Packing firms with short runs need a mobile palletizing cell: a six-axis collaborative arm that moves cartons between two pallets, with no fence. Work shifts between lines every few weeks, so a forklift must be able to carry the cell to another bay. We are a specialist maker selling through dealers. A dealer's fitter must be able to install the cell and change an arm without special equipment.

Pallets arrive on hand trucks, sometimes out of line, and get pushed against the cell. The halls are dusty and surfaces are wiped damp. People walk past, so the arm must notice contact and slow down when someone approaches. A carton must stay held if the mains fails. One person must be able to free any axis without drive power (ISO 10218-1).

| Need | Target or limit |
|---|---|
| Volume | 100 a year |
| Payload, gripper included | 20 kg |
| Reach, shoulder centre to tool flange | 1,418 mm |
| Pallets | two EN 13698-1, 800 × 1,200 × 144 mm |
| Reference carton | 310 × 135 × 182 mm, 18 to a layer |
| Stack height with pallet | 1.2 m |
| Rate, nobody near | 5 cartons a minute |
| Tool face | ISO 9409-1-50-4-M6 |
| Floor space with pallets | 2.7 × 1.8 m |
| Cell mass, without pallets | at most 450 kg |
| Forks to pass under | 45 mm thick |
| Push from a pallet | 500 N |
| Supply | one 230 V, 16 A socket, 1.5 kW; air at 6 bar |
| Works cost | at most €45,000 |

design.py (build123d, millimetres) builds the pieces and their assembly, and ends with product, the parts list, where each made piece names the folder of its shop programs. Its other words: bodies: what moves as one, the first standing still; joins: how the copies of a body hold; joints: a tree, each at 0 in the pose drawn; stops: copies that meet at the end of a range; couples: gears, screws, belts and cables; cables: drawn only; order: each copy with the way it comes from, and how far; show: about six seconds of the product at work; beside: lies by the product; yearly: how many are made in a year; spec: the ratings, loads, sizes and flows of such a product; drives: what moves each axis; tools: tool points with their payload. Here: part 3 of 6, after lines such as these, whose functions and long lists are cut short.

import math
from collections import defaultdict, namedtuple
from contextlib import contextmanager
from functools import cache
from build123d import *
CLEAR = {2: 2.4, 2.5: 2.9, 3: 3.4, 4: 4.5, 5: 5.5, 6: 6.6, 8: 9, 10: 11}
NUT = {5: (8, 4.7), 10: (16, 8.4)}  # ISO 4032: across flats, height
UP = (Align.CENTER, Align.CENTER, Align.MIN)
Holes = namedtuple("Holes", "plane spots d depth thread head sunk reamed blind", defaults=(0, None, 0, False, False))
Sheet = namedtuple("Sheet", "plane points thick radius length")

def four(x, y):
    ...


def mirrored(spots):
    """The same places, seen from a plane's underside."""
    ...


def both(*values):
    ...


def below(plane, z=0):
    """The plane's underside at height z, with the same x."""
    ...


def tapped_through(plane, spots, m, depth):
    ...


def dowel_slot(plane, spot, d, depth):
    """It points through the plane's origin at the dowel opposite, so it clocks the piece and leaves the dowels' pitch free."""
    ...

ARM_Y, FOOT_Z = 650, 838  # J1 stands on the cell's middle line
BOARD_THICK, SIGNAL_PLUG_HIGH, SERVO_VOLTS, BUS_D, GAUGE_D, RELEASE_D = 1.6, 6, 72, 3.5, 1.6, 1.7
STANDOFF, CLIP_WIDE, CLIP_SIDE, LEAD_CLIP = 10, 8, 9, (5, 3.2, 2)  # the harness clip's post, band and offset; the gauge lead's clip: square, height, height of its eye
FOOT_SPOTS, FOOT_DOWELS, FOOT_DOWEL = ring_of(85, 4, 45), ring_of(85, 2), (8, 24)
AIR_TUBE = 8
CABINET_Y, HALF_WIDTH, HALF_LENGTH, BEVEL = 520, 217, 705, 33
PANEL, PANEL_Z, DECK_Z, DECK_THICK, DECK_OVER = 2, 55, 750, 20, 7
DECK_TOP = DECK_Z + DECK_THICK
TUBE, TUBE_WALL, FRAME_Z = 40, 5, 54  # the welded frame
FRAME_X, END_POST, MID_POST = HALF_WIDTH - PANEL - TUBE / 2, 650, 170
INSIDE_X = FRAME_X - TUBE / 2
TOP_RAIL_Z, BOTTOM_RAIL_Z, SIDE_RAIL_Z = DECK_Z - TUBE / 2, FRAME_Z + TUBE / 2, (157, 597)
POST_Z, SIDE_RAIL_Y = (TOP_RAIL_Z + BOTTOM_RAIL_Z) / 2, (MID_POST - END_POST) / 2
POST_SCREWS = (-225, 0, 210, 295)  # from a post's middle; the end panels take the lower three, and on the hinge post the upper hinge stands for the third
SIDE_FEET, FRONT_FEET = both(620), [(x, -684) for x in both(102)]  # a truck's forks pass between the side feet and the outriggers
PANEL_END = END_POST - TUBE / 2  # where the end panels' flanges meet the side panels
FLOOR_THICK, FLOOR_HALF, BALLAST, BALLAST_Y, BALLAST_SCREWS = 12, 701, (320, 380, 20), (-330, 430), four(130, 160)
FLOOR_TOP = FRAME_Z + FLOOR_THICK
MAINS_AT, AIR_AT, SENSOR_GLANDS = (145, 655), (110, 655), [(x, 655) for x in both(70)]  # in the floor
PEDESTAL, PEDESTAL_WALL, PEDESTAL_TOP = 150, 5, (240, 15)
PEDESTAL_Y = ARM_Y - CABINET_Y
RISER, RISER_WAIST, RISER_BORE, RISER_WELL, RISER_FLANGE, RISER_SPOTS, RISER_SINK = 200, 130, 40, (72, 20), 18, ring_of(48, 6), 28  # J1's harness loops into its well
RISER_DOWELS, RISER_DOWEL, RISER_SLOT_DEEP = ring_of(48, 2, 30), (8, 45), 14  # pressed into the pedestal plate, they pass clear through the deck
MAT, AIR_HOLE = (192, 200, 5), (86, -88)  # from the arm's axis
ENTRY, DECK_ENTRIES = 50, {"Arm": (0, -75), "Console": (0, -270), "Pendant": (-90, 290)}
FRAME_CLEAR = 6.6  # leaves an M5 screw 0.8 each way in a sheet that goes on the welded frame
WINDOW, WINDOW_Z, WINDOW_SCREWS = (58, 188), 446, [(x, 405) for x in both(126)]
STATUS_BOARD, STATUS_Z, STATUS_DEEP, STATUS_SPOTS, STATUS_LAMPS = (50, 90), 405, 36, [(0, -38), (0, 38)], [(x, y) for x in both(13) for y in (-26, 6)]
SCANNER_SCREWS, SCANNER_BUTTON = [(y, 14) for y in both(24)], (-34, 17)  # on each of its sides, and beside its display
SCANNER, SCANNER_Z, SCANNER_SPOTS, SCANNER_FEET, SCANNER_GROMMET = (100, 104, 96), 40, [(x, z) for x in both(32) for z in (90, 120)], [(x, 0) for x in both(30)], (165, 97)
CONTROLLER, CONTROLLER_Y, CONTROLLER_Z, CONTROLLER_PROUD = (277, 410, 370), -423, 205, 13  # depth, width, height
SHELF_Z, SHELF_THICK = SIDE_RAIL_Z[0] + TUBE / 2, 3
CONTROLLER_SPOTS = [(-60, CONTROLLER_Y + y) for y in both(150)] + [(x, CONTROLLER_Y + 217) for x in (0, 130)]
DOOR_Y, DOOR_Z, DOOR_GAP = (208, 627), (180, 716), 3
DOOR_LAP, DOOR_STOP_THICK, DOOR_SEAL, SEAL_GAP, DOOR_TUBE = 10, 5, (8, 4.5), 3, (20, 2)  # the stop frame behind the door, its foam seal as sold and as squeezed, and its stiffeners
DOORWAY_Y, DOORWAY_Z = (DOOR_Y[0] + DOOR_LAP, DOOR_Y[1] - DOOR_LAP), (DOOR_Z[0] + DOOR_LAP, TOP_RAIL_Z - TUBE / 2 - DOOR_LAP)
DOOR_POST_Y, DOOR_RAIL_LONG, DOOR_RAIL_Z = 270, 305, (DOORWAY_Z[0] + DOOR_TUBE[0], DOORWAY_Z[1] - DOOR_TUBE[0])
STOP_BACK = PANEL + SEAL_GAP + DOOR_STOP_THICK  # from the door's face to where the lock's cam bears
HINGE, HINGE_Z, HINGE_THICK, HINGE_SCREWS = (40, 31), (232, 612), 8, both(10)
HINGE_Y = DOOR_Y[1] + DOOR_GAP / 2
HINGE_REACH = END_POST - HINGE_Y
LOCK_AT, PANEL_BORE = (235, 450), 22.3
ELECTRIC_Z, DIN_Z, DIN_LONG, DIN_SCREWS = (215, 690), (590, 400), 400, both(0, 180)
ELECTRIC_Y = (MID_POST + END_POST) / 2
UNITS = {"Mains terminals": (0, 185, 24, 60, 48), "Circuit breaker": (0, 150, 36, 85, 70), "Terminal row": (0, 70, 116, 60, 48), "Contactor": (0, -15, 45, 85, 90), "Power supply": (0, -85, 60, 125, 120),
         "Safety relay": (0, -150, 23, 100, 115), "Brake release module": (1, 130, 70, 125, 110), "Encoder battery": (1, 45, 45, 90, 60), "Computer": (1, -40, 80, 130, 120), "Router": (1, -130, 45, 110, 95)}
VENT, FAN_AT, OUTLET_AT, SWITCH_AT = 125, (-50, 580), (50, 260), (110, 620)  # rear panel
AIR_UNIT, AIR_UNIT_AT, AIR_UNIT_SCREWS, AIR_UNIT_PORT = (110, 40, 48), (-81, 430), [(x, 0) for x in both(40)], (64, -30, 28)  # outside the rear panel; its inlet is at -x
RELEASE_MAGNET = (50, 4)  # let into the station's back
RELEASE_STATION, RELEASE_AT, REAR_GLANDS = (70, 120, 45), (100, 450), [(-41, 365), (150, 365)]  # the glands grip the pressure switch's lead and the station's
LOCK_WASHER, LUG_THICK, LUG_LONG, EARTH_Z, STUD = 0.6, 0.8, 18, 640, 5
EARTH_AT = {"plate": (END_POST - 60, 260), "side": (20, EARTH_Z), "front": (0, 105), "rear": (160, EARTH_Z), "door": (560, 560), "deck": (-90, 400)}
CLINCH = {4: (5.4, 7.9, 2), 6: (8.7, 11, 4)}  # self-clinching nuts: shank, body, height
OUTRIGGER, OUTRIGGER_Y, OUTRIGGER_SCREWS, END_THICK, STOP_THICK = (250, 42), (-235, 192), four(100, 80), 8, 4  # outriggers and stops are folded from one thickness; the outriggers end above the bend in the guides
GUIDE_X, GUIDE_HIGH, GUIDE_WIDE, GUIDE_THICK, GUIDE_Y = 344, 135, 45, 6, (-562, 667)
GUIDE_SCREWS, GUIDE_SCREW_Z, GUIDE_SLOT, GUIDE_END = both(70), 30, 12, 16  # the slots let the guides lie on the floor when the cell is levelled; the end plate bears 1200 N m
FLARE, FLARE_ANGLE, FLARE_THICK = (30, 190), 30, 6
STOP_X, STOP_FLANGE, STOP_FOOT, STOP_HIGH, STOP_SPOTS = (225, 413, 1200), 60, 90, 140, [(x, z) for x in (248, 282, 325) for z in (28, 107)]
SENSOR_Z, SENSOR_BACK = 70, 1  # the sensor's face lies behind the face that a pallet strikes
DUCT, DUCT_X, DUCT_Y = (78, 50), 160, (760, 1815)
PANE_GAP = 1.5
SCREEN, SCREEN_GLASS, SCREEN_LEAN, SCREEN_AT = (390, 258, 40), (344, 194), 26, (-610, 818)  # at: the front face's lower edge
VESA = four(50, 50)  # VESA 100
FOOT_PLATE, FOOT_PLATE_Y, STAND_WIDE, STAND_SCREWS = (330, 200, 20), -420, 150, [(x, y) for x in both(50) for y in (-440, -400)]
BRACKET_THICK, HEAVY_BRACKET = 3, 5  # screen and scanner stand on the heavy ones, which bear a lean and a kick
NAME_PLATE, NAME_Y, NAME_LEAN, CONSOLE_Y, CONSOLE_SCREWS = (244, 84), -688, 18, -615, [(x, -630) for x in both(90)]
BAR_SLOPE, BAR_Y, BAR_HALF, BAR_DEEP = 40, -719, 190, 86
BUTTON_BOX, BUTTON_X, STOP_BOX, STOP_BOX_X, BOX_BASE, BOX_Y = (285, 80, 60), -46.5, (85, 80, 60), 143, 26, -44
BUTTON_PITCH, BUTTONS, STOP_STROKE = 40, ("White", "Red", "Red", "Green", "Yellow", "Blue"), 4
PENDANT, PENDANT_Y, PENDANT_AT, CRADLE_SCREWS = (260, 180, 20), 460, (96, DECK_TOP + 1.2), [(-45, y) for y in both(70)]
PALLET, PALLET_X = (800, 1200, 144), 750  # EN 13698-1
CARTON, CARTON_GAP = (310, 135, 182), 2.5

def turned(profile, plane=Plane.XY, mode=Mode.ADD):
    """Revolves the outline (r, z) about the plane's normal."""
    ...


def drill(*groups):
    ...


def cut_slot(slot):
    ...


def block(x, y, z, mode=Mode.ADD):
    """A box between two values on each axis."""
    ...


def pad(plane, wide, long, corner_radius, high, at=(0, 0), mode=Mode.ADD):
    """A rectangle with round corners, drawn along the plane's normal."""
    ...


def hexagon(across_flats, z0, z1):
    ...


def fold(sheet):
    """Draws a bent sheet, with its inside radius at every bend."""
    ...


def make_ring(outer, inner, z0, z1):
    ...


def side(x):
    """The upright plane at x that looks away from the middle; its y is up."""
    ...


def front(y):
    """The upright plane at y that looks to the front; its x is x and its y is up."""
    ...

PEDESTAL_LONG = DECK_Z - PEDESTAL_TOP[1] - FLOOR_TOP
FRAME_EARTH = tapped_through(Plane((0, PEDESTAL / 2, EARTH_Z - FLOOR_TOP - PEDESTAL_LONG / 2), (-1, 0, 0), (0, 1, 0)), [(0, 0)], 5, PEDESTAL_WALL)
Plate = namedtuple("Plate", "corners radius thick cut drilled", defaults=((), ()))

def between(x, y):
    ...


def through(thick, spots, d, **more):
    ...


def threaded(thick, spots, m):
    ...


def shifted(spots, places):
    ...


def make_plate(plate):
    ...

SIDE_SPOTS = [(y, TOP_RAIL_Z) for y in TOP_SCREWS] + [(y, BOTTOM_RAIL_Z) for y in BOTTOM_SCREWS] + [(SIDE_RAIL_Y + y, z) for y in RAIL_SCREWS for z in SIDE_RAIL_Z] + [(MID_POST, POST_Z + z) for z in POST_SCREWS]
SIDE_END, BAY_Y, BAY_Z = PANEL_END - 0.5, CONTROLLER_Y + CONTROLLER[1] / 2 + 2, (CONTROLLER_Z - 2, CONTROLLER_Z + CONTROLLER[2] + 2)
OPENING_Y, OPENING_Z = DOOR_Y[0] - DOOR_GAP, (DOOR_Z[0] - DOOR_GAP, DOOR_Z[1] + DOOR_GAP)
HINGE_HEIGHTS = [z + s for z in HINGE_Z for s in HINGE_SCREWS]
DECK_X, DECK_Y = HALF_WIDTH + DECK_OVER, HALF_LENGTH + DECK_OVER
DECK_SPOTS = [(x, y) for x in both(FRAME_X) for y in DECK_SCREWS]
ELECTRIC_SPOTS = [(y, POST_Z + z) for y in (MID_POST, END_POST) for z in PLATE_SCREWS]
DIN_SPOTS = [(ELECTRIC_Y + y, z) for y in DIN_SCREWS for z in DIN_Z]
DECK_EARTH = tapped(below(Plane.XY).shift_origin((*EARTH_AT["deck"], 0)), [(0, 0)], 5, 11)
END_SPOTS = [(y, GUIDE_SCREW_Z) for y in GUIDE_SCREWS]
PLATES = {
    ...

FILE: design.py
    "Shelf": Plate(between(both(FRAME_X), (2 - PANEL_END, BAY_Y + 30)), 3, SHELF_THICK, [through(SHELF_THICK, shifted(BALLAST_SCREWS[:2], BALLAST_Y[:1]), 16)], [through(SHELF_THICK, CONTROLLER_SPOTS, CLINCH[6][0])]),
    "Electrical plate": Plate(between((MID_POST - TUBE / 2, END_POST + TUBE / 2), ELECTRIC_Z), 3, PANEL, [through(PANEL, ELECTRIC_SPOTS, FRAME_CLEAR)], [through(PANEL, DIN_SPOTS, CLINCH[4][0]), through(PANEL, [EARTH_AT["plate"]], STUD)]),
    "Left panel": Plate(between(both(SIDE_END), (PANEL_Z, DECK_Z)), 1, PANEL, [through(PANEL, SIDE_SPOTS, FRAME_CLEAR), through(PANEL, [EARTH_AT["side"]], STUD)]),
    "Right panel": Plate([(-SIDE_END, PANEL_Z), (SIDE_END, PANEL_Z), (SIDE_END, OPENING_Z[0]), (OPENING_Y, OPENING_Z[0]), (OPENING_Y, OPENING_Z[1]), (SIDE_END, OPENING_Z[1]), (SIDE_END, DECK_Z),
                          (-SIDE_END, DECK_Z), (-SIDE_END, BAY_Z[1]), (BAY_Y, BAY_Z[1]), (BAY_Y, BAY_Z[0]), (-SIDE_END, BAY_Z[0])], 1, PANEL, [through(PANEL, SIDE_SPOTS, FRAME_CLEAR), through(PANEL, [EARTH_AT["side"]], STUD)]),
    "Door": Plate(between(DOOR_Y, DOOR_Z), 2, PANEL, [through(PANEL, [(HINGE_Y - HINGE_REACH, z) for z in HINGE_HEIGHTS], CLEAR[5]), through(PANEL, [LOCK_AT], PANEL_BORE), through(PANEL, [EARTH_AT["door"]], STUD)]),
    "Deck": Plate([(s * x, s * y) for s in (1, -1) for x, y in ((DECK_X - BEVEL - 4, -DECK_Y), (DECK_X, BEVEL + 4 - DECK_Y), (DECK_X, DECK_Y - BEVEL - 4), (DECK_X - BEVEL - 4, DECK_Y))], 6, DECK_THICK,
                  [through(DECK_THICK, list(DECK_ENTRIES.values()), ENTRY)],
                  [through(DECK_THICK, DECK_SPOTS, CLEAR[5], sunk=11.2), through(DECK_THICK, shifted([*RISER_SPOTS, AIR_HOLE], [PEDESTAL_Y]), CLEAR[10]),
                   threaded(DECK_THICK, STAND_SCREWS + CONSOLE_SCREWS + shifted(CRADLE_SCREWS, [PENDANT_Y]), 6), through(DECK_THICK, shifted(RISER_DOWELS, [PEDESTAL_Y]), CLEAR[RISER_DOWEL[0]]), DECK_EARTH]),
    "Deck mat": Plate(four(MAT[0] / 2, MAT[1] / 2), 4, MAT[2], [through(MAT[2], [(0, 0)], RISER_WAIST + 1), through(MAT[2], [AIR_HOLE], AIR_TUBE + 1)]),
    "Foot plate": Plate(four(FOOT_PLATE[0] / 2, FOOT_PLATE[1] / 2), 12, FOOT_PLATE[2], drilled=[through(FOOT_PLATE[2], shifted(STAND_SCREWS, [-FOOT_PLATE_Y]), CLEAR[6])]),
    "Status pane": Plate(four(WINDOW[0] / 2 + 10, WINDOW[1] / 2 + 10), 3, BRACKET_THICK),
    "Outrigger end": Plate(between(both(OUTRIGGER[0] / 2), (FRAME_Z - OUTRIGGER[1], FRAME_Z)), 2, END_THICK, drilled=[threaded(END_THICK, END_SPOTS, 6)]),
    "Guide end": Plate(between((STOP_X[0], GUIDE_X), (0, GUIDE_HIGH)), 2, GUIDE_END, drilled=[threaded(GUIDE_END, STOP_SPOTS, 8)])}
RISER_HIGH = FOOT_Z - DECK_TOP
RISER_PROFILE = ([(RISER / 2 - 1, RISER_HIGH), (RISER / 2, RISER_HIGH - 1), (RISER / 2, RISER_HIGH - RISER_FLANGE), (RISER_WAIST / 2 + 3, RISER_HIGH - RISER_FLANGE), (RISER_WAIST / 2, RISER_HIGH - RISER_FLANGE - 3),
                  (RISER_WAIST / 2, 1), (RISER_WAIST / 2 - 1, 0)],
                 [(RISER_WELL[0] / 2, RISER_HIGH), (RISER_WELL[0] / 2, RISER_HIGH - RISER_WELL[1]), (RISER_BORE / 2, RISER_HIGH - RISER_WELL[1]), (RISER_BORE / 2, 0)])
RISER_HOLES = [through(RISER_HIGH, RISER_SPOTS, CLEAR[10], head=(18, RISER_SINK)), tapped_through(Plane.XY.offset(RISER_HIGH), FOOT_SPOTS, 8, RISER_FLANGE),
               Holes(Plane.XY.offset(RISER_HIGH), [(y, x) for x, y in FOOT_DOWELS], FOOT_DOWEL[0], RISER_FLANGE, reamed=True), through(RISER_HIGH, RISER_DOWELS[:1], RISER_DOWEL[0], reamed=True)]
RISER_SLOT = dowel_slot(below(Plane.XY), mirrored(RISER_DOWELS)[1], RISER_DOWEL[0], RISER_SLOT_DEEP)


def make_riser():
    with BuildPart() as riser:
        turned(RISER_PROFILE[0] + RISER_PROFILE[1][::-1])
        drill(*RISER_HOLES)
        cut_slot(RISER_SLOT)
    return riser.part


# ================================================================ cabinet: bent sheet
FRONT = front(-HALF_LENGTH)
END_PANEL = Sheet(Plane.XY.offset(PANEL_Z), [(-HALF_WIDTH, -PANEL_END - 0.5), (-HALF_WIDTH, BEVEL - HALF_LENGTH), (BEVEL - HALF_WIDTH, -HALF_LENGTH), (HALF_WIDTH - BEVEL, -HALF_LENGTH),
                                             (HALF_WIDTH, BEVEL - HALF_LENGTH), (HALF_WIDTH, -PANEL_END - 0.5)], PANEL, PANEL, DECK_Z - PANEL_Z)


def end_flange_spots(y, hinged=False):
    """An end panel's screws at one corner: into both rails, and into the post."""
    return [(y, z) for z in (BOTTOM_RAIL_Z, *(POST_Z + z for z in POST_SCREWS[:2 if hinged else 3]), TOP_RAIL_Z)]


def end_flange_holes(hinges):
    return [Holes(side(way * HALF_WIDTH), end_flange_spots(-way * END_POST, hinges and way < 0), FRAME_CLEAR, PANEL) for way in (-1, 1)]


def make_front_panel():
    with BuildPart() as panel:
        fold(END_PANEL)
        pad(FRONT, *WINDOW, 1, -PANEL, (0, WINDOW_Z), Mode.SUBTRACT)
        drill(*end_flange_holes(hinges=False), Holes(FRONT, [EARTH_AT["front"]], STUD, PANEL), Holes(FRONT, WINDOW_SCREWS + SCANNER_SPOTS, CLEAR[5], PANEL), Holes(FRONT, [SCANNER_GROMMET], 14, PANEL))
    return panel.part


def make_rear_panel():
    with BuildPart() as panel:
        fold(END_PANEL)
        for spot in (FAN_AT, OUTLET_AT):
            pad(FRONT, VENT, VENT, 1, -PANEL, spot, Mode.SUBTRACT)
        drill(*end_flange_holes(hinges=True), Holes(FRONT, [EARTH_AT["rear"]], STUD, PANEL), Holes(FRONT, [SWITCH_AT], PANEL_BORE, PANEL), Holes(side(-HALF_WIDTH), [(END_POST, z) for z in HINGE_HEIGHTS], FRAME_CLEAR, PANEL),
              Holes(FRONT, [(AIR_UNIT_AT[0] + x, AIR_UNIT_AT[1] + y) for x, y in AIR_UNIT_SCREWS], CLEAR[5], PANEL), Holes(FRONT, REAR_GLANDS, 16.3, PANEL))
    return panel.part


def across(half):
    """The plane whose x is y and whose y is up, from which a sheet runs across the cabinet."""
    return Plane((-half, 0, 0), (0, 1, 0), (1, 0, 0))


def sloped(start, length, angle):
    return start[0] + length * math.cos(math.radians(angle)), start[1] + length * math.sin(math.radians(angle))


def leaning(y, z, lean):
    """The plane through a level line that leans back from upright, and looks to the front."""
    return Plane(Pos(0, y, z) * Rot(90 - lean, 0, 0))


INSIDE_Y, STAND_Z, NAME_Z = PANEL - HALF_LENGTH, DECK_TOP + FOOT_PLATE[2], DECK_TOP + BRACKET_THICK
SCREEN_FACE, BAR = leaning(*SCREEN_AT, SCREEN_LEAN), leaning(BAR_Y, NAME_Z, 90 - BAR_SLOPE)
SCREEN_BACK = Plane(SCREEN_FACE.location * Pos(0, SCREEN[1] / 2, -SCREEN[2]))
STAND_KNEE = (SCREEN_BACK.origin.Y - (SCREEN_BACK.origin.Z - STAND_Z) * math.tan(math.radians(SCREEN_LEAN)), STAND_Z)
STATUS_BACK = front(INSIDE_Y + STATUS_DEEP)
SCANNER_SEAT = Plane((0, -HALF_LENGTH - 2 * HEAVY_BRACKET - SCANNER[1] / 2, SCANNER_Z))
CRADLE_RIDGE = sloped(PENDANT_AT, 160, 135)
BOX_SPOTS = {"buttons": [(BUTTON_X + x, BOX_Y) for x in both(120)], "stop": [(STOP_BOX_X + x, BOX_Y) for x in both(25)]}
# A bent piece: its sheet, the holes that the laser cuts and those that are drilled after bending
Bracket = namedtuple("Bracket", "sheet cut drilled", defaults=((), ()))

BRACKETS = {
    "Status bracket": Bracket(Sheet(Plane.XY.offset(STATUS_Z - 65), [(-145, INSIDE_Y), (-100, INSIDE_Y), (-100, STATUS_BACK.origin.Y), (100, STATUS_BACK.origin.Y), (100, INSIDE_Y), (145, INSIDE_Y)], BRACKET_THICK, BRACKET_THICK, 130),
                              [Holes(front(INSIDE_Y), WINDOW_SCREWS, CLEAR[5], BRACKET_THICK)], [tapped_through(STATUS_BACK, shifted(STATUS_SPOTS, [STATUS_Z]), 3, BRACKET_THICK)]),
    "Scanner bracket": Bracket(Sheet(across(SCANNER[0] / 2), [(SCANNER_SEAT.origin.Y - SCANNER[1] / 2 + 8, SCANNER_Z - HEAVY_BRACKET), (-HALF_LENGTH, SCANNER_Z - HEAVY_BRACKET), (-HALF_LENGTH, SCANNER_Z + SCANNER[2])],
                                     HEAVY_BRACKET, HEAVY_BRACKET, SCANNER[0]),
                               [Holes(SCANNER_SEAT, SCANNER_FEET, CLEAR[5], HEAVY_BRACKET)], [tapped_through(FRONT.offset(HEAVY_BRACKET), SCANNER_SPOTS, 5, HEAVY_BRACKET)]),
    "Screen stand": Bracket(Sheet(across(STAND_WIDE / 2), [sloped(STAND_KNEE, 210, 90 - SCREEN_LEAN), STAND_KNEE, (FOOT_PLATE_Y + 40, STAND_Z)], HEAVY_BRACKET, HEAVY_BRACKET, STAND_WIDE),
                            [Holes(SCREEN_BACK, VESA, CLEAR[4] + 0.5, HEAVY_BRACKET), Holes(Plane.XY.offset(STAND_Z + HEAVY_BRACKET), STAND_SCREWS, CLEAR[6], HEAVY_BRACKET)]),
    "Name plate": Bracket(Sheet(across(NAME_PLATE[0] / 2), [sloped((NAME_Y, NAME_Z), NAME_PLATE[1], 90 - NAME_LEAN), (NAME_Y, NAME_Z), (CONSOLE_Y, NAME_Z)], BRACKET_THICK, BRACKET_THICK, NAME_PLATE[0]),
                          [Holes(Plane.XY.offset(NAME_Z + BRACKET_THICK), CONSOLE_SCREWS, CLEAR[6], BRACKET_THICK)]),
    "Button bracket": Bracket(Sheet(Plane((BAR_HALF, 0, 0), (0, -1, 0), (-1, 0, 0)), [sloped((-BAR_Y, NAME_Z), BAR_DEEP, -BAR_SLOPE), (-BAR_Y, NAME_Z), (-CONSOLE_Y, NAME_Z)], BRACKET_THICK, BRACKET_THICK, 2 * BAR_HALF),
                              [Holes(Plane.XY.offset(NAME_Z), CONSOLE_SCREWS, CLEAR[6], BRACKET_THICK), Holes(BAR, BOX_SPOTS["buttons"] + BOX_SPOTS["stop"], CLEAR[4], BRACKET_THICK)]),
    "Pendant cradle": Bracket(Sheet(front(100), [sloped(PENDANT_AT, 22, 45), PENDANT_AT, CRADLE_RIDGE, (CRADLE_RIDGE[0], DECK_TOP + PANEL), (-62, DECK_TOP + PANEL)], PANEL, PANEL, 200),
                              [Holes(Plane.XY.offset(DECK_TOP + PANEL), CRADLE_SCREWS, CLEAR[6], PANEL)]),
    "Outrigger": Bracket(Sheet(across(GUIDE_X - GUIDE_THICK - END_THICK), [(OUTRIGGER[0] / 2, FRAME_Z - OUTRIGGER[1]), (OUTRIGGER[0] / 2, FRAME_Z), (-OUTRIGGER[0] / 2, FRAME_Z), (-OUTRIGGER[0] / 2, FRAME_Z - OUTRIGGER[1])],
                               STOP_THICK, 5, 2 * (GUIDE_X - GUIDE_THICK - END_THICK)), [Holes(Plane.XY.offset(FRAME_Z), OUTRIGGER_SCREWS, CLEAR[8], STOP_THICK)]),
    "Flare": Bracket(Sheet(Plane.XY.offset(-GUIDE_HIGH / 2), [sloped((0, -FLARE[0]), FLARE[1], -90 - FLARE_ANGLE), (0, -FLARE[0]), (0, 0)], FLARE_THICK, FLARE_THICK, GUIDE_HIGH))}


def make_bracket(bracket):
    with BuildPart() as sheet:
        fold(bracket.sheet)
        drill(*bracket.cut, *bracket.drilled)
    return sheet.part


def make_name_plate():
    with BuildPart() as plate:
        add(make_bracket(BRACKETS["Name plate"]))
        fillet(plate.edges().filter_by(leaning(0, 0, NAME_LEAN).location.z_axis).sort_by(Axis.Z)[-2:], 8)
    return plate.part


def make_flare():
    with BuildPart() as flare:
        add(make_bracket(BRACKETS["Flare"]))
        fillet(flare.edges().filter_by(Rot(0, 0, -FLARE_ANGLE).x_axis).sort_by(Axis.Y)[:2], 8)
    return flare.part


def guide(way):
    """The right (1) or left (-1) pallet guide."""
    inner = way * (GUIDE_X - GUIDE_WIDE)
    points = [(inner, 0), (way * GUIDE_X, 0), (way * GUIDE_X, GUIDE_HIGH), (inner, GUIDE_HIGH)]
    spots = [(way * (place + y), z) for place in OUTRIGGER_Y for y, z in END_SPOTS]
    return Bracket(Sheet(front(GUIDE_Y[1]), points[::way], GUIDE_THICK, GUIDE_THICK, GUIDE_Y[1] - GUIDE_Y[0]), [Holes(side(way * GUIDE_X), spots, CLEAR[6], GUIDE_THICK)])


def make_guide(way):
    bracket = guide(way)
    with BuildPart() as rail:
        fold(bracket.sheet)
        with BuildSketch(bracket.cut[0].plane):
            with Locations(*bracket.cut[0].spots):
                SlotCenterToCenter(GUIDE_SLOT, CLEAR[6], rotation=90)
        extrude(amount=-GUIDE_THICK, mode=Mode.SUBTRACT)
    return rail.part


STOP_Y = GUIDE_Y[1] + GUIDE_END


def pallet_stop(way):
    sheet = Sheet(across(-STOP_X[0] if way > 0 else STOP_X[2]), [(STOP_Y + STOP_FLANGE, STOP_HIGH), (STOP_Y, STOP_HIGH), (STOP_Y, 0), (STOP_Y + STOP_FOOT, 0)], STOP_THICK, 5, STOP_X[2] - STOP_X[0])
    return Bracket(sheet, [Holes(front(STOP_Y), [(way * x, z) for x, z in STOP_SPOTS], CLEAR[8], STOP_THICK)], [tapped_through(front(STOP_Y), [(way * PALLET_X, SENSOR_Z)], 12, STOP_THICK)])


def make_pallet_stop(way):
    with BuildPart() as stop:
        add(make_bracket(pallet_stop(way)))
        block((0, way * STOP_X[1]), (STOP_Y - 1, STOP_Y + STOP_FLANGE + 1), (STOP_HIGH - 14, STOP_HIGH + 1), Mode.SUBTRACT)
    return stop.part


def doorway(grow, high, mode=Mode.ADD):
    """The stop frame's opening, grown all round."""
    pad(Plane.XY, DOORWAY_Y[1] - DOORWAY_Y[0] + 2 * grow, DOORWAY_Z[1] - DOORWAY_Z[0] + 2 * grow, 3 + grow, high, (sum(DOORWAY_Y) / 2, sum(DOORWAY_Z) / 2), mode)


def make_door_stop():
    with BuildPart() as frame:
        add(make_plate(Plate(between((MID_POST + TUBE / 2, END_POST - TUBE / 2), (BOTTOM_RAIL_Z + TUBE / 2, TOP_RAIL_Z - TUBE / 2)), 5, DOOR_STOP_THICK)))
        doorway(0, DOOR_STOP_THICK, Mode.SUBTRACT)
    return frame.part


def make_door_seal():
    """Foam strip on the door's back, at its free thickness; the cam squeezes it by a third on the stop frame."""
    with BuildPart() as seal:
        doorway(1 + DOOR_SEAL[0], -DOOR_SEAL[1])
        doorway(1, -DOOR_SEAL[1], Mode.SUBTRACT)
    return seal.part


def make_status_board():
    with BuildPart() as board:
        pad(Plane.XY, *STATUS_BOARD, 2, BOARD_THICK)
        drill(through(BOARD_THICK, STATUS_SPOTS, 3.2))
    return board.part


# ================================================================ bought units
def make_foot():
    """Levelling foot M10 x 50."""
    with BuildPart() as foot:
        turned([(0, 0), (15, 0), (15, 4), (9, 13), (6, 15), (6, 18), (5, 18), (5, 74), (0, 74)])
        hexagon(13, 18, 24)
    return foot.part


def make_controller():
    """The arm's controller: its door, with fan grille and breaker, stands out of the right panel."""
    face = side(HALF_WIDTH + CONTROLLER_PROUD)
    back, ends, foot = face.origin.X - CONTROLLER[0], [CONTROLLER_Y + y for y in both(CONTROLLER[1] / 2)], SHELF_Z + SHELF_THICK
    grille, handle, lock = (CONTROLLER_Y - 62, 392), (CONTROLLER_Y + 120, 500), (CONTROLLER_Y + 163, 390)
    middle = (CONTROLLER_Y, CONTROLLER_Z + CONTROLLER[2] / 2)
    with BuildPart() as controller:
        pad(face, *CONTROLLER[1:], 4, -CONTROLLER[0], middle)
        pad(face.offset(-10), CONTROLLER[1] + 2, CONTROLLER[2] + 2, 4, -1.5, middle, Mode.SUBTRACT)  # the door's seam
        pad(face.offset(-10), CONTROLLER[1] - 6, CONTROLLER[2] - 6, 4, -1.5, middle)
        block((back, INSIDE_X), ends, (foot, CONTROLLER_Z + 5))
        block((back - 23, INSIDE_X), (ends[0], ends[1] + 22), (foot, foot + 3))
        pad(face, 170, 140, 6, 2, grille)
        for z in range(-48, 49, 12):
            pad(face.offset(2), 2 * math.sqrt(58**2 - z**2), 6, 2.5, -8, (grille[0], grille[1] + z), Mode.SUBTRACT)
        add([face * Pos(grille[0] + x, grille[1] + z) * Solid.make_cylinder(4.5, 5) for x, z in four(76, 61)])
        pad(face, 75, 75, 5, 8, handle)
        pad(face, 60, 24, 6, 30, handle)
        turned([(0, 0), (14, 0), (12, 6), (0, 6)], Plane(face.location * Pos(*lock)))
        pad(face.offset(6), 16, 2.5, 0.5, -2, lock, Mode.SUBTRACT)
        drill(Holes(Plane.XY.offset(foot + 3), CONTROLLER_SPOTS, CLEAR[6], 3))
    return controller.part


def make_din_rail():
    """EN 60715, 35 x 7.5."""
    with BuildPart() as rail:
        block(both(DIN_LONG / 2), both(13.5), (0, 7.5))
        block(both(DIN_LONG / 2), both(17.5), (6.5, 7.5))
        block(both(DIN_LONG / 2), both(12.5), (1, 7.5), Mode.SUBTRACT)
        drill(through(1, [(x, 0) for x in DIN_SCREWS], CLEAR[4]))
    return rail.part


def make_unit(name):
    """A housing that snaps on a DIN rail, with a step for its terminals above and below."""
    _, _, wide, high, deep = UNITS[name]
    with BuildPart() as unit:
        block(both(wide / 2), both(high / 2), (0.5, deep - 18))
        block(both(wide / 2), both(high / 2 - 14), (deep - 18, deep))
        with BuildSketch(Plane.YZ):
            Polygon((-18.5, 0), (18.5, 0), (16.7, 4.5), (16.7, 6.5), (17.5, 6.5), (17.5, 7.5), (-17.5, 7.5), (-17.5, 6.5), (-16.7, 6.5), (-16.7, 4.5), align=None)
        extrude(amount=wide, both=True, mode=Mode.SUBTRACT)
    return unit.part


AIR_UNIT_HOLES = tapped_through(below(Plane.XY), AIR_UNIT_SCREWS, 5, 10)


def make_air_unit():
    """From its inlet: lockable hand valve, filter regulator with gauge, knob, bowl and drain, and pressure switch. Both push-in elbows look down."""
    (wide, high, deep), (port_x, port_y, axis_z) = AIR_UNIT, AIR_UNIT_PORT
    upright = lambda x: Plane((x, 0, axis_z), (1, 0, 0), (0, 1, 0))
    with BuildPart() as unit:
        pad(Plane.XY, wide, high, 3, deep)
        turned([(0, high / 2), (12, high / 2), (12, 32), (0, 32)], upright(-38))
        block((-54, -22), (32, 44), (axis_z - 4, axis_z + 4))
        turned([(0, 62), (13, 62), (15, 60), (15, high / 2), (17, high / 2), (17, -80), (12, -90), (4, -90), (4, -102), (0, -102)], upright(0))
        turned([(0, deep), (14, deep), (14, deep + 10), (0, deep + 10)])
        for way in (-1, 1):
            turned([(0, 0), (7, 0), (7, port_x), (0, port_x)], Plane((0, 0, axis_z), (0, 1, 0), (way, 0, 0)))
            turned([(0, 8), (7.5, 8), (7.5, port_y), (0, port_y)], upright(way * port_x))
        drill(AIR_UNIT_HOLES)
    return unit.part


def make_release_station():
    """Hand-held case with a magnetic back."""
    with BuildPart() as case:
        pad(Plane.XY, *RELEASE_STATION[:2], 8, RELEASE_STATION[2])
        fillet(case.edges().group_by(Axis.Z)[-1], 3)
        drill(Holes(Plane.XY.offset(RELEASE_STATION[2]), [(0, y) for y in both(BUTTON_PITCH / 2)], PANEL_BORE, 21), Holes(below(Plane.XY), [(0, 0)], *RELEASE_MAGNET))
    return case.part


def make_selector():
    """The key of a 22 mm key switch."""
    with BuildPart() as key:
        add(make_button_cap())
        pad(Plane.XY.offset(10), 3, 17, 1, 20)
    return key.part


def make_lock_washer():
    """DIN 6797 A: its teeth bite through the coat."""
    with BuildPart() as washer:
        add(make_ring(10, 5.3, 0, LOCK_WASHER))
        with PolarLocations(5, 8):
            Box(2.4, 1.6, LOCK_WASHER, align=UP, mode=Mode.SUBTRACT)
    return washer.part


def make_earth_lug():
    with BuildPart() as lug:
        add(make_ring(10, 5.3, 0, LUG_THICK))
        block(both(2), (3, LUG_LONG), (0, LUG_THICK))
        turned([(0, 0), (2, 0), (2, 8), (0, 8)], front(LUG_LONG).shift_origin((0, LUG_LONG, 2.2)))
    return lug.part


def make_filter(deep):
    """Louvred filter that snaps into its cut-out; the deep one holds a fan."""
    half = VENT / 2 - 0.3
    with BuildPart() as vent:
        pad(Plane.XY, VENT + 24, VENT + 24, 6, 6)
        pad(Plane.XY, 2 * half, 2 * half, 2, -deep)
        turned([(0, 0), (half - 4, 0), (half - 4, -deep), (0, -deep)], mode=Mode.SUBTRACT)
        for y in range(-48, 49, 12):
            block(both(half - 8), (y - 3.5, y + 3.5), (-1, 6), Mode.SUBTRACT)
        for way in (-1, 1):
            extrude(Plane.XZ.offset(-8) * Face(Wire.make_polygon([(way * half, -PANEL), (way * (half + 0.8), -PANEL), (way * half, -PANEL - 6)])), 16, dir=(0, -1, 0))
    return vent.part


def make_switch_knob():
    with BuildPart() as knob:
        pad(Plane.XY, 64, 64, 6, 6)
        turned([(0, -12), (11, -12), (11, 0), (24, 0), (24, 14), (0, 14)])
        pad(Plane.XY, 12, 50, 4, 32)
    return knob.part


def make_switch_block():
    with BuildPart() as contacts:
        pad(Plane.XY.offset(-PANEL), 46, 46, 4, -55)
        drill(Holes(Plane.XY.offset(-PANEL), [(0, 0)], 22, 13))
    return contacts.part


def make_hinge_leaf(moving):
    """About its pin, which is Z; the leaves lie on x = -HINGE_THICK."""
    high, wide = HINGE
    way = -1 if moving else 1
    own, other = ([(-9.8, 9.8)], [(-high / 2, -9.8), (9.8, high / 2)]) if moving else ([(-high / 2, -10), (10, high / 2)], [(-10, 10)])
    with BuildPart() as leaf:
        block((-HINGE_THICK, 0), (way * DOOR_GAP / 2, way * wide), both(high / 2))
        add([Pos(0, 0, z0) * Solid.make_cylinder(6.3, z1 - z0) for z0, z1 in other], mode=Mode.SUBTRACT)
        add([Pos(0, 0, z0) * Solid.make_cylinder(6, z1 - z0) for z0, z1 in own])
        Cylinder(2.54 if moving else 2.5, high, mode=Mode.SUBTRACT if moving else Mode.ADD)
        drill(Holes(side(1).offset(-1), [(way * HINGE_REACH, z) for z in HINGE_SCREWS], CLEAR[5], HINGE_THICK, sunk=11.2))
    return leaf.part


def make_lock_housing():
    with BuildPart() as housing:
        turned([(6.05, -12), (11, -12), (11, 0), (14, 0), (13, 4), (8.2, 4), (8.2, -4), (6.05, -4)])
    return housing.part


def make_lock_insert():
    with BuildPart() as insert:
        turned([(0, -12.1), (6, -12.1), (6, -3.9), (8, -3.9), (8, -2), (0, -2)])
        block(both(3.5), both(3.5), (-2, 3.5))
        block(both(4), both(4), (-15, -12))
        drill(Holes(below(Plane.XY, -15), [(0, 0)], 5, 10))
    return insert.part


def make_lock_cam():
    """Cranked, and ramped at its tip and flanks, so that it runs up behind the stop frame and draws the door on its seal."""
    with BuildPart() as cam:
        block((-17, 9), both(9), (-15, -12.1))
        block((-17, -14), both(9), (-15, -STOP_BACK - 3))
        block((-35, -14), both(9), (-STOP_BACK - 4, -STOP_BACK - 2.5))
        for z, long, wide in ((-STOP_BACK - 2.5, 21, 18), (-STOP_BACK, 13, 4)):
            with BuildSketch(Plane.XY.offset(z)):
                with Locations((-14 - long / 2, 0)):
                    Rectangle(long, wide)
        loft()
        block(both(4.03), both(4.03), (-16, -12), Mode.SUBTRACT)
    return cam.part


def make_scanner():
    """Safety laser scanner: electronics below, a conical window all round, and a flat roof."""
    wide, long, high = SCANNER
    with BuildPart() as scanner:
        pad(Plane.XY.offset(3), wide, long, 10, 33)
        turned([(0, 36), (31, 36), (43, high - 10), (0, high - 10)], Plane((0, -6, 0)))
        block(both(wide / 2 - 8), (long / 2 - 20, long / 2), (36, high - 10))
        pad(Plane.XY.offset(high - 10), wide + 8, long + 6, 12, 10, (0, -3))
        turned([(32, high + 1), (42, high + 1), (42, high - 0.6), (32, high - 0.6)], Plane((0, -8, 0)), Mode.SUBTRACT)
        block((wide / 2 - 10, wide / 2 + 28), (long / 2 - 26, long / 2 - 2), (26, 54))
        pad(front(-long / 2), 46, 16, 2, -1, (10, 19), Mode.SUBTRACT)
        turned([(0, 0), (6, 0), (5, 1.5), (0, 1.5)], Plane(front(-long / 2).location * Pos(*SCANNER_BUTTON)))
        drill(Holes(below(Plane.XY, 3), SCANNER_FEET, 5, 10), Holes(Plane.XY.offset(high), [(0, -8)], 8, 0.6))
    return scanner.part


def make_scanner_sole():
    with BuildPart() as sole:
        pad(Plane.XY, SCANNER[0] + 4, SCANNER[1] + 4, 12, 3, (0, -2))
        drill(through(3, SCANNER_FEET, CLEAR[5]))
    return sole.part


def make_screen():
    with BuildPart() as screen:
        pad(Plane.XY, SCREEN[0], SCREEN[1], 6, SCREEN[2])
        chamfer(screen.edges().group_by(Axis.Z)[0], 5)
        pad(Plane.XY.offset(SCREEN[2]), *SCREEN_GLASS, 0.5, -1, mode=Mode.SUBTRACT)
        drill(Holes(Plane.XY.offset(SCREEN[2]), [(-24, SCREEN[1] / 2 - 13)], 6, 1), Holes(Plane.XY.offset(SCREEN[2]), [(0, SCREEN[1] / 2 - 13)], 3, 1), Holes(below(Plane.XY), VESA, 4, 9))
    return screen.part


def make_glass(wide, long):
    """The pane that is bonded into a recess of this size."""
    with BuildPart() as glass:
        pad(Plane.XY, wide - 2 * PANE_GAP, long - 2 * PANE_GAP, 0.5, -1)
    return glass.part


def make_box_base(size, spots, x):
    with BuildPart() as base:
        pad(Plane.XY, size[0], size[1], 5, BOX_BASE)
        pad(Plane.XY.offset(12), size[0] - 6, size[1] - 6, 3, BOX_BASE, mode=Mode.SUBTRACT)
        drill(Holes(below(Plane.XY), [(u - x, 0) for u, _ in spots], 4, 10))
    return base.part


def button_spots():
    return [(BUTTON_PITCH * (k - 2.5) - 4, -3) for k in range(len(BUTTONS))]


def lid_spots(size):
    """A screw at each corner, and a pair in the middle of a long lid."""
    return [(x, y) for x in both(size[0] / 2 - 7, *[0] * (size[0] > 200)) for y in both(size[1] / 2 - 7)]


def make_box_lid(size, spots):
    with BuildPart() as lid:
        pad(Plane.XY.offset(BOX_BASE), size[0], size[1], 5, size[2] - BOX_BASE)
        fillet(lid.edges().group_by(Axis.Z)[-1], 2)
        pad(Plane.XY, size[0] - 6, size[1] - 6, 3, size[2] - 3, mode=Mode.SUBTRACT)
        top = Plane.XY.offset(size[2])
        drill(Holes(top, lid_spots(size), 6, 2), Holes(top, spots, PANEL_BORE, 3))
    return lid.part


def make_slotted_head(d, high):
    with BuildPart() as head:
        turned([(0, 0), (d / 2, 0), (d / 2, high / 2), (0.4 * d, high), (0, high)])
        block(both(0.35 * d), both(0.07 * d), (high / 2, high), Mode.SUBTRACT)
    return head.part


def make_bezel(high):
    """The front ring of a 22 mm push button."""
    with BuildPart() as bezel:
        turned([(0, -20), (11.1, -20), (11.1, 0), (14.8, 0), (14.2, high), (11.5, high), (11.5, 3), (5.05, 3), (5.05, -12), (0, -12)])
    return bezel.part


def make_button_cap():
    with BuildPart() as cap:
        turned([(0, 3), (11.4, 3), (11.4, 9), (9, 10), (0, 10)])
    return cap.part


def make_mushroom():
    with BuildPart() as mushroom:
        turned([(0, STOP_STROKE - 12), (5, STOP_STROKE - 12), (5, 14 + STOP_STROKE), (15, 14 + STOP_STROKE), (17, 30), (20, 33), (20, 39), (16, 44), (8, 46), (0, 46)])
    return mushroom.part


def make_pendant():
    """Tablet with its stop switch's base, which reaches out past the near end."""
    long, wide, thick = PENDANT
    with BuildPart() as pendant:
        pad(Plane.XY, long, wide, 10, thick)
        fillet(pendant.edges().group_by(Axis.Z)[0], 4)
        pad(Plane.XY.offset(thick), long - 30, wide - 26, 0.5, -1, mode=Mode.SUBTRACT)
        pad(Plane.XY, 50, 50, 12, thick, (-long / 2 - 12, 0))
    return pendant.part


def make_pendant_stop():
    with BuildPart() as button:
        turned([(0, 0), (10, 0), (10, 10), (16, 12), (16, 28), (13, 31), (0, 31)])
    return button.part


def make_mains_plug():
    """CEE 7/7, lying along Y."""
    with BuildPart() as plug:
        turned([(0, 0), (6, 0), (9, 22), (18, 32), (18, 56), (0, 56)], front(0).rotated((0, 0, 180)))
        add([Pos(x, 56, 0) * Rot(-90, 0, 0) * Solid.make_cylinder(2.4, 19) for x in both(9.5)])
    return plug.part


def make_duct():
    wide, high = DUCT
    with BuildPart() as duct:
        with BuildSketch(front(DUCT_Y[1])):
            Trapezoid(wide, high, 80, align=(Align.CENTER, Align.MIN))
            with Locations((0, 2)):
                Trapezoid(wide - 5, high - 4, 80, align=(Align.CENTER, Align.MIN), mode=Mode.SUBTRACT)
        extrude(amount=DUCT_Y[1] - DUCT_Y[0])
    return duct.part


def make_pallet():
    """EN 13698-1: three runners, nine blocks, three cross boards and five deck boards."""
    (wide, long, high), board = PALLET, 22
    with BuildPart() as pallet:
        for x, size in ((-350, 100), (0, 145), (350, 100)):
            block((x - size / 2, x + size / 2), (0, long), (0, board))
            for y in (0, (long - 145) / 2, long - 145):
                block((x - size / 2, x + size / 2), (y, y + 145), (board, high - 2 * board))
        for y in (0, (long - 145) / 2, long - 145):
            block(both(wide / 2), (y, y + 145), (high - 2 * board, high - board))
        for x, size in ((-327.5, 145), (-164, 100), (0, 145), (164, 100), (327.5, 145)):
            block((x - size / 2, x + size / 2), (0, long), (high - board, high))
        chamfer([e for e in pallet.edges().filter_by(Axis.Z) if abs(e.center().X) > wide / 2 - 1 and abs(e.center().Y - long / 2) > long / 2 - 1], 14)
    return pallet.part


def make_carton():
    with BuildPart() as carton:
        Box(*CARTON, align=UP)
        block(both(CARTON[0] / 2), both(0.6), (CARTON[2] - 1, CARTON[2]), Mode.SUBTRACT)  # where the flaps meet
    return carton.part


# ================================================================ putting it together
PLACES, BODIES, JOINS, STEPS, SCREWS = defaultdict(list), defaultdict(list, cabinet=[]), [], [[]], {}
JOINTS, COUPLES, DRIVES, CABLES, EARTHS = [], [], [], [], {}
STANDARDS = {"Screw": "ISO4762", "Button screw": "ISO7380", "Countersunk screw": "ISO10642", "Set screw": "ISO4026"}
X, Y, Z = Vector(1, 0, 0), Vector(0, 1, 0), Vector(0, 0, 1)


def frame_of(*places):
    """Locations and planes, one in the other."""
    return math.prod((p.location if isinstance(p, Plane) else p for p in places), start=Location())


def point(frame, at=(0, 0, 0)):
    return [round(v, 3) + 0.0 for v in (frame * Pos(*at)).position]


def heading(frame, way):
    return [round(v, 6) + 0.0 for v in (frame * Pos(way)).position - frame.position]


def copy(name, frame, body):
    PLACES[name].append(frame)
    BODIES[body].append(f"{name}-{len(PLACES[name])}")
    return BODIES[body][-1]


def step(names, frame, way, travel, **more):
    STEPS[-1].append({"put": names, **(more or {"from": heading(frame, way), "travel": travel})})
    return names


def put(name, frame, way=Z, travel=100, body="cabinet", join=None, to=(), **more):
    """One copy, which comes from that way of its own frame, and is joined to the copies named."""
    new, = step([copy(name, frame, body)], frame, way, travel, **more)
    JOINS.extend([new, other, join] for other in to)
    return new


def put_each(name, frames, way=Z, travel=100, body="cabinet", **more):
    return step([copy(name, frame, body) for frame in frames], frames[0], way, travel, **more)


def put_unit(frame, way, travel, *parts):
    """The parts of a bought unit, each as (name, body) or with its place in the unit."""
    return step([copy(name, frame_of(frame, *inner), body) for name, body, *inner in parts], frame, way, travel)


def spread(frame, spots):
    return [frame * Pos(x, y) for x, y in spots]


def screw(kind, m, length, frame, spots=((0, 0),), body="cabinet", travel=None, **more):
    name = f"{kind} M{m:g}x{length:g}"
    SCREWS[name] = f"{STANDARDS[kind]} M{m:g}x{length:g}"
    return put_each(name, spread(frame, spots), Z, travel or length + 25, body, **more)


@contextmanager
def group(name, frame, way, travel, **more):
    """What is built aside, and then put in as one."""
    STEPS.append([])
    yield
    steps = STEPS.pop()
    STEPS[-1].append({"group": name, "steps": steps})
    step(["@" + name], frame, way, travel, **more)


def hinge(name, on, moves, frame, way=Z, **more):
    JOINTS.append({"name": name, "type": "hinge", "on": on, "moves": moves, "at": point(frame), "axis": heading(frame, way), **more})


def earth_point(name, face, body="cabinet"):
    """A lug on a toothed washer; the face looks at them."""
    EARTHS[name] = face * Pos(0, 0, LOCK_WASHER)
    put("Lock washer", face, Z, 25, body)
    put("Earth lug", EARTHS[name], Z, 25, body)
    return EARTHS[name] * Pos(0, 0, LUG_THICK)


def earth_stud(sheet, inside, body="cabinet"):
    """A stud that is pressed flush into a sheet before its coat, and kept bare on the inside."""
    put("Earth stud", inside * Pos(0, 0, -PANEL), -Z, 20, body, "press", [sheet])
    put("Nut M5", earth_point(sheet[:-2], inside, body), Z, 25, body)


def clinch_nuts(sheet, m, top, spots):
    for frame in spread(top, spots):
        put(f"Clinch nut M{m}", frame * FLIP, Z, 10, join="press", to=[sheet])


# ---------------------------------------------------------------- frame: MAG fillet welds; the holes for panels, deck and riser are drilled in one jig after welding
CABINET, ROUND, FLIP = Pos(0, CABINET_Y, 0), Rot(0, 0, 180), Rot(180, 0, 0)
SIDES = {1: Location(), -1: ROUND}


def member(way, y, z):
    return CABINET * Pos(way * FRAME_X, y, z) * SIDES[way]


floor = put("Floor plate", CABINET * Pos(0, 0, FRAME_Z))
PEDESTAL_AT, SHELF = CABINET * Pos(0, PEDESTAL_Y, FLOOR_TOP + PEDESTAL_LONG / 2), CABINET * Pos(0, 0, SHELF_Z)
pedestal = put("Pedestal", PEDESTAL_AT, join="weld", to=[floor])
posts, bottom_rails, low_rails, top_rails = {}, [], [], []
for way in SIDES:
    bottom_rails.append(put("Bottom rail", member(way, 0, BOTTOM_RAIL_Z), X, join="weld", to=[floor]))
    for y in (-END_POST, MID_POST, END_POST):
        posts[way, y] = put("Hinge post" if (way, y) == (1, END_POST) else "Post", member(way, y, POST_Z), join="weld", to=bottom_rails[-1:])
    low_rails.append(put("Side rail", member(way, SIDE_RAIL_Y, SIDE_RAIL_Z[0]), X, join="weld", to=[posts[way, -END_POST], posts[way, MID_POST]]))
with group("shelf", SHELF, Z, 600):
    clinch_nuts(put("Shelf", SHELF, join="weld", to=low_rails), 6, SHELF, CONTROLLER_SPOTS)
for way in SIDES:
    put("Side rail", member(way, SIDE_RAIL_Y, SIDE_RAIL_Z[1]), X, join="weld", to=[posts[way, -END_POST], posts[way, MID_POST]])
    top_rails.append(put("Top rail", member(way, 0, TOP_RAIL_Z), join="weld", to=[posts[way, y] for y in (-END_POST, MID_POST, END_POST)]))
for y in both(END_POST):
    put("Cross rail", CABINET * Pos(0, y, TOP_RAIL_Z), join="weld", to=top_rails)
DOOR_FACE = frame_of(CABINET, side(HALF_WIDTH))
door_stop = put("Door stop", DOOR_FACE * Pos(0, 0, -STOP_BACK), Z, 30, join="weld", to=[posts[1, MID_POST], posts[1, END_POST], bottom_rails[0], top_rails[0]])
pedestal_plate = put("Pedestal plate", CABINET * Pos(0, PEDESTAL_Y, DECK_Z - PEDESTAL_TOP[1]), join="weld", to=[pedestal, *top_rails])
screw("Screw", 5, 8, earth_point("Frame", frame_of(PEDESTAL_AT, FRAME_EARTH.plane)))

# ---------------------------------------------------------------- ballast, feet and outriggers; to move the cell, the guides come off and forks go under the floor plate
for y, way in zip(BALLAST_Y, (-Y, Y)):
    put("Ballast", CABINET * Pos(0, y, FLOOR_TOP), way, 600)
    screw("Screw", 8, 30, CABINET * Pos(0, y, FLOOR_TOP + BALLAST[2]), BALLAST_SCREWS)
for n, (x, y) in enumerate(FRONT_FEET + [(x, y) for x in both(FRAME_X) for y in SIDE_FEET], 1):
    with group(f"foot {n}", CABINET, -Z, 30):
        put("Levelling foot", CABINET * Pos(x, y))
        put("Nut M10", CABINET * Pos(x, y, FRAME_Z - NUT[10][1]), Z, 40)
for n, y in enumerate(OUTRIGGER_Y, 1):
    at = CABINET * Pos(0, y)
    with group(f"outrigger {n}", at, -Z, 60):
        channel = put("Outrigger", at)
        for way in SIDES:
            put("Outrigger end", frame_of(at, side(way * (GUIDE_X - GUIDE_THICK - END_THICK))), join="weld", to=[channel])
    screw("Screw", 8, 12, at * Pos(0, 0, FRAME_Z - STOP_THICK) * FLIP, OUTRIGGER_SCREWS)

# ---------------------------------------------------------------- controller and electrical plate
put("Controller", CABINET, X, 350)
screw("Screw", 6, 10, SHELF * Pos(0, 0, SHELF_THICK + 3), CONTROLLER_SPOTS)
put_each("Cable gland", spread(CABINET * Pos(0, 0, FLOOR_TOP), [MAINS_AT, AIR_AT, *SENSOR_GLANDS]), Z, 20)
ELECTRIC = frame_of(CABINET, across(INSIDE_X))
with group("electrical plate", CABINET, Y, 600, path=[[8, 0, 0], [0, 600, 0]]):
    electrical_plate = put("Electrical plate", ELECTRIC)
    clinch_nuts(electrical_plate, 4, ELECTRIC, DIN_SPOTS)
    earth_stud(electrical_plate, ELECTRIC * Pos(*EARTH_AT["plate"], PANEL))
    din_rails = put_each("DIN rail", spread(ELECTRIC * Pos(0, 0, PANEL), [(ELECTRIC_Y, z) for z in DIN_Z]))
    screw("Button screw", 4, 6, ELECTRIC * Pos(0, 0, PANEL + 1), DIN_SPOTS)
    for name, (row, y, *_) in UNITS.items():
        put(name, ELECTRIC * Pos(ELECTRIC_Y + y, DIN_Z[row], PANEL), join="snap", to=[din_rails[row]])
screw("Button screw", 5, 8, ELECTRIC * Pos(0, 0, PANEL), ELECTRIC_SPOTS[:2], path=[[30, 0, 0], [0, -100, 0], [-150, 0, 0]])
screw("Button screw", 5, 8, ELECTRIC * Pos(0, 0, PANEL), ELECTRIC_SPOTS[2:], path=[[30, 0, 0], [0, 150, 0]])

# ---------------------------------------------------------------- panels and door
FRONT_FACE, REAR_FACE, SCANNER_AT = frame_of(CABINET, FRONT), frame_of(CABINET, ROUND, FRONT), frame_of(CABINET, SCANNER_SEAT)
STATUS, BEHIND = frame_of(CABINET, STATUS_BACK, Pos(0, STATUS_Z)), Pos(0, 0, -PANEL) * Rot(0, 180, 0)
AIR_UNIT_FACE, RELEASE_FACE = spread(REAR_FACE, (AIR_UNIT_AT, RELEASE_AT))

with group("front", CABINET, -Y, 150):
    front_panel = put("Front panel", CABINET)
    earth_stud(front_panel, FRONT_FACE * Pos(*EARTH_AT["front"]) * BEHIND)
    put("Status pane", FRONT_FACE * Pos(0, WINDOW_Z, -PANEL - BRACKET_THICK), -Z, join="glue", to=[front_panel])
    with group("status light", CABINET, Y, 100):
        put("Status bracket", CABINET)
        put_each(f"Standoff M3x{STANDOFF}", spread(STATUS, STATUS_SPOTS), Z, 15)
        put("Status board", STATUS * Pos(0, 0, STANDOFF))
        screw("Screw", 3, 6, STATUS * Pos(0, 0, STANDOFF + BOARD_THICK), STATUS_SPOTS)
    screw("Button screw", 5, 12, FRONT_FACE, WINDOW_SCREWS)
    put_each("Lock nut M5", spread(FRONT_FACE * BEHIND * Pos(0, 0, BRACKET_THICK), WINDOW_SCREWS), Z, 15)
    with group("scanner", CABINET, -Y, 50):
        put("Scanner bracket", CABINET)
        put_unit(SCANNER_AT, Z, 100, ("Scanner", "cabinet"), ("Scanner sole", "cabinet"), *(("Scanner screw", "cabinet", side(x), Pos(*spot)) for x in both(SCANNER[0] / 2) for spot in SCANNER_SCREWS))
        screw("Button screw", 5, 16, SCANNER_AT * Pos(0, 0, -HEAVY_BRACKET) * FLIP, SCANNER_FEET)
    screw("Button screw", 5, 8, FRONT_FACE * BEHIND, SCANNER_SPOTS)
    put("Scanner grommet", FRONT_FACE * Pos(*SCANNER_GROMMET), Z, 20)
with group("rear", CABINET, Y, 150):
    rear_panel = put("Rear panel", CABINET * ROUND)
    earth_stud(rear_panel, REAR_FACE * Pos(*EARTH_AT["rear"]) * BEHIND)
    put("Filter fan", REAR_FACE * Pos(*FAN_AT), join="snap", to=[rear_panel])
    put("Outlet filter", REAR_FACE * Pos(*OUTLET_AT), join="snap", to=[rear_panel])
    put("Switch knob", REAR_FACE * Pos(*SWITCH_AT), Z, 30)
    put("Switch block", REAR_FACE * Pos(*SWITCH_AT), -Z, 30)
    put("Air unit", AIR_UNIT_FACE, Z, 30)
    screw("Button screw", 5, 10, AIR_UNIT_FACE * BEHIND, AIR_UNIT_SCREWS)
    put_each("Cable gland", spread(REAR_FACE, REAR_GLANDS), Z, 20)
    put_each("Gland nut", [frame * BEHIND for frame in spread(REAR_FACE, REAR_GLANDS)], Z, 20)
KEY_AT, BUTTON_AT = (Pos(0, y, RELEASE_STATION[2]) for y in both(BUTTON_PITCH / 2))
magnet, *_ = put_unit(RELEASE_FACE, Z, 30, ("Release magnet", "cabinet"), ("Release station", "cabinet"),
                      ("Release bezel", "cabinet", KEY_AT), ("Release key", "cabinet", KEY_AT), ("Release bezel", "cabinet", BUTTON_AT), ("Release button", "cabinet", BUTTON_AT))
JOINS.append([magnet, rear_panel, "magnet"])
LOCK, HINGE_PINS = DOOR_FACE * Pos(*LOCK_AT), [CABINET * Pos(HALF_WIDTH + HINGE_THICK, HINGE_Y, z) for z in HINGE_Z]
DOOR_SCREWS = [(HINGE_Y - HINGE_REACH, z) for z in HINGE_HEIGHTS]
with group("door", CABINET, X, 60):
    door = put("Door", DOOR_FACE * Pos(0, 0, -PANEL), body="door")
    stiffener = CABINET * Pos(HALF_WIDTH - PANEL - DOOR_TUBE[0] / 2, DOOR_POST_Y)  # stitch-welded along the three free edges
    door_post = put("Door post", stiffener * Pos(0, 0, sum(DOOR_RAIL_Z) / 2), -X, 30, "door", "weld", [door])
    for z in DOOR_RAIL_Z:
        put("Door rail", stiffener * Pos(0, (DOOR_TUBE[0] + DOOR_RAIL_LONG) / 2, z), -X, 30, "door", "weld", [door, door_post])
    put("Door seal", DOOR_FACE * Pos(0, 0, -PANEL), -Z, 30, "door", "glue", [door])
    earth_stud(door, DOOR_FACE * Pos(*EARTH_AT["door"]) * BEHIND, "door")
    leaves = [put_unit(pin, X, 30, ("Hinge leaf", "cabinet"), ("Door leaf", "door")) for pin in HINGE_PINS]
    screw("Countersunk screw", 5, 20, DOOR_FACE * Pos(0, 0, HINGE_THICK), DOOR_SCREWS, "door")
    put_each("Lock nut M5", [frame * BEHIND for frame in spread(DOOR_FACE, DOOR_SCREWS)], Z, 15, "door")
    lock = put_unit(LOCK, Z, 30, ("Lock housing", "door"), ("Lock insert", "lock"))
    put("Lock nut", LOCK * Pos(0, 0, -PANEL - 5), -Z, 20, "door")
screw("Countersunk screw", 5, 16, DOOR_FACE * Pos(0, 0, HINGE_THICK), [(END_POST, z) for z in HINGE_HEIGHTS])
FROM_ABOVE = [[-60, 0, 0], [0, 150, 0], [0, 0, 400]]  # the cam goes on behind the stop frame while the deck is still off
cam = put("Lock cam", LOCK, body="lock", path=FROM_ABOVE)
screw("Button screw", 5, 8, LOCK * Pos(0, 0, -15) * FLIP, body="lock", path=FROM_ABOVE)
with group("left side", CABINET, -X, 100):
    LEFT_FACE = frame_of(CABINET, across(HALF_WIDTH))
    earth_stud(put("Left panel", LEFT_FACE), LEFT_FACE * Pos(*EARTH_AT["side"], PANEL))
with group("right side", CABINET, X, 100):
    earth_stud(put("Right panel", DOOR_FACE * Pos(0, 0, -PANEL)), DOOR_FACE * Pos(*EARTH_AT["side"]) * BEHIND)
for way in SIDES:
    screw("Button screw", 5, 8, frame_of(CABINET, side(way * HALF_WIDTH)), [(way * y, z) for y, z in SIDE_SPOTS] + end_flange_spots(-END_POST) + end_flange_spots(END_POST, hinged=way > 0))
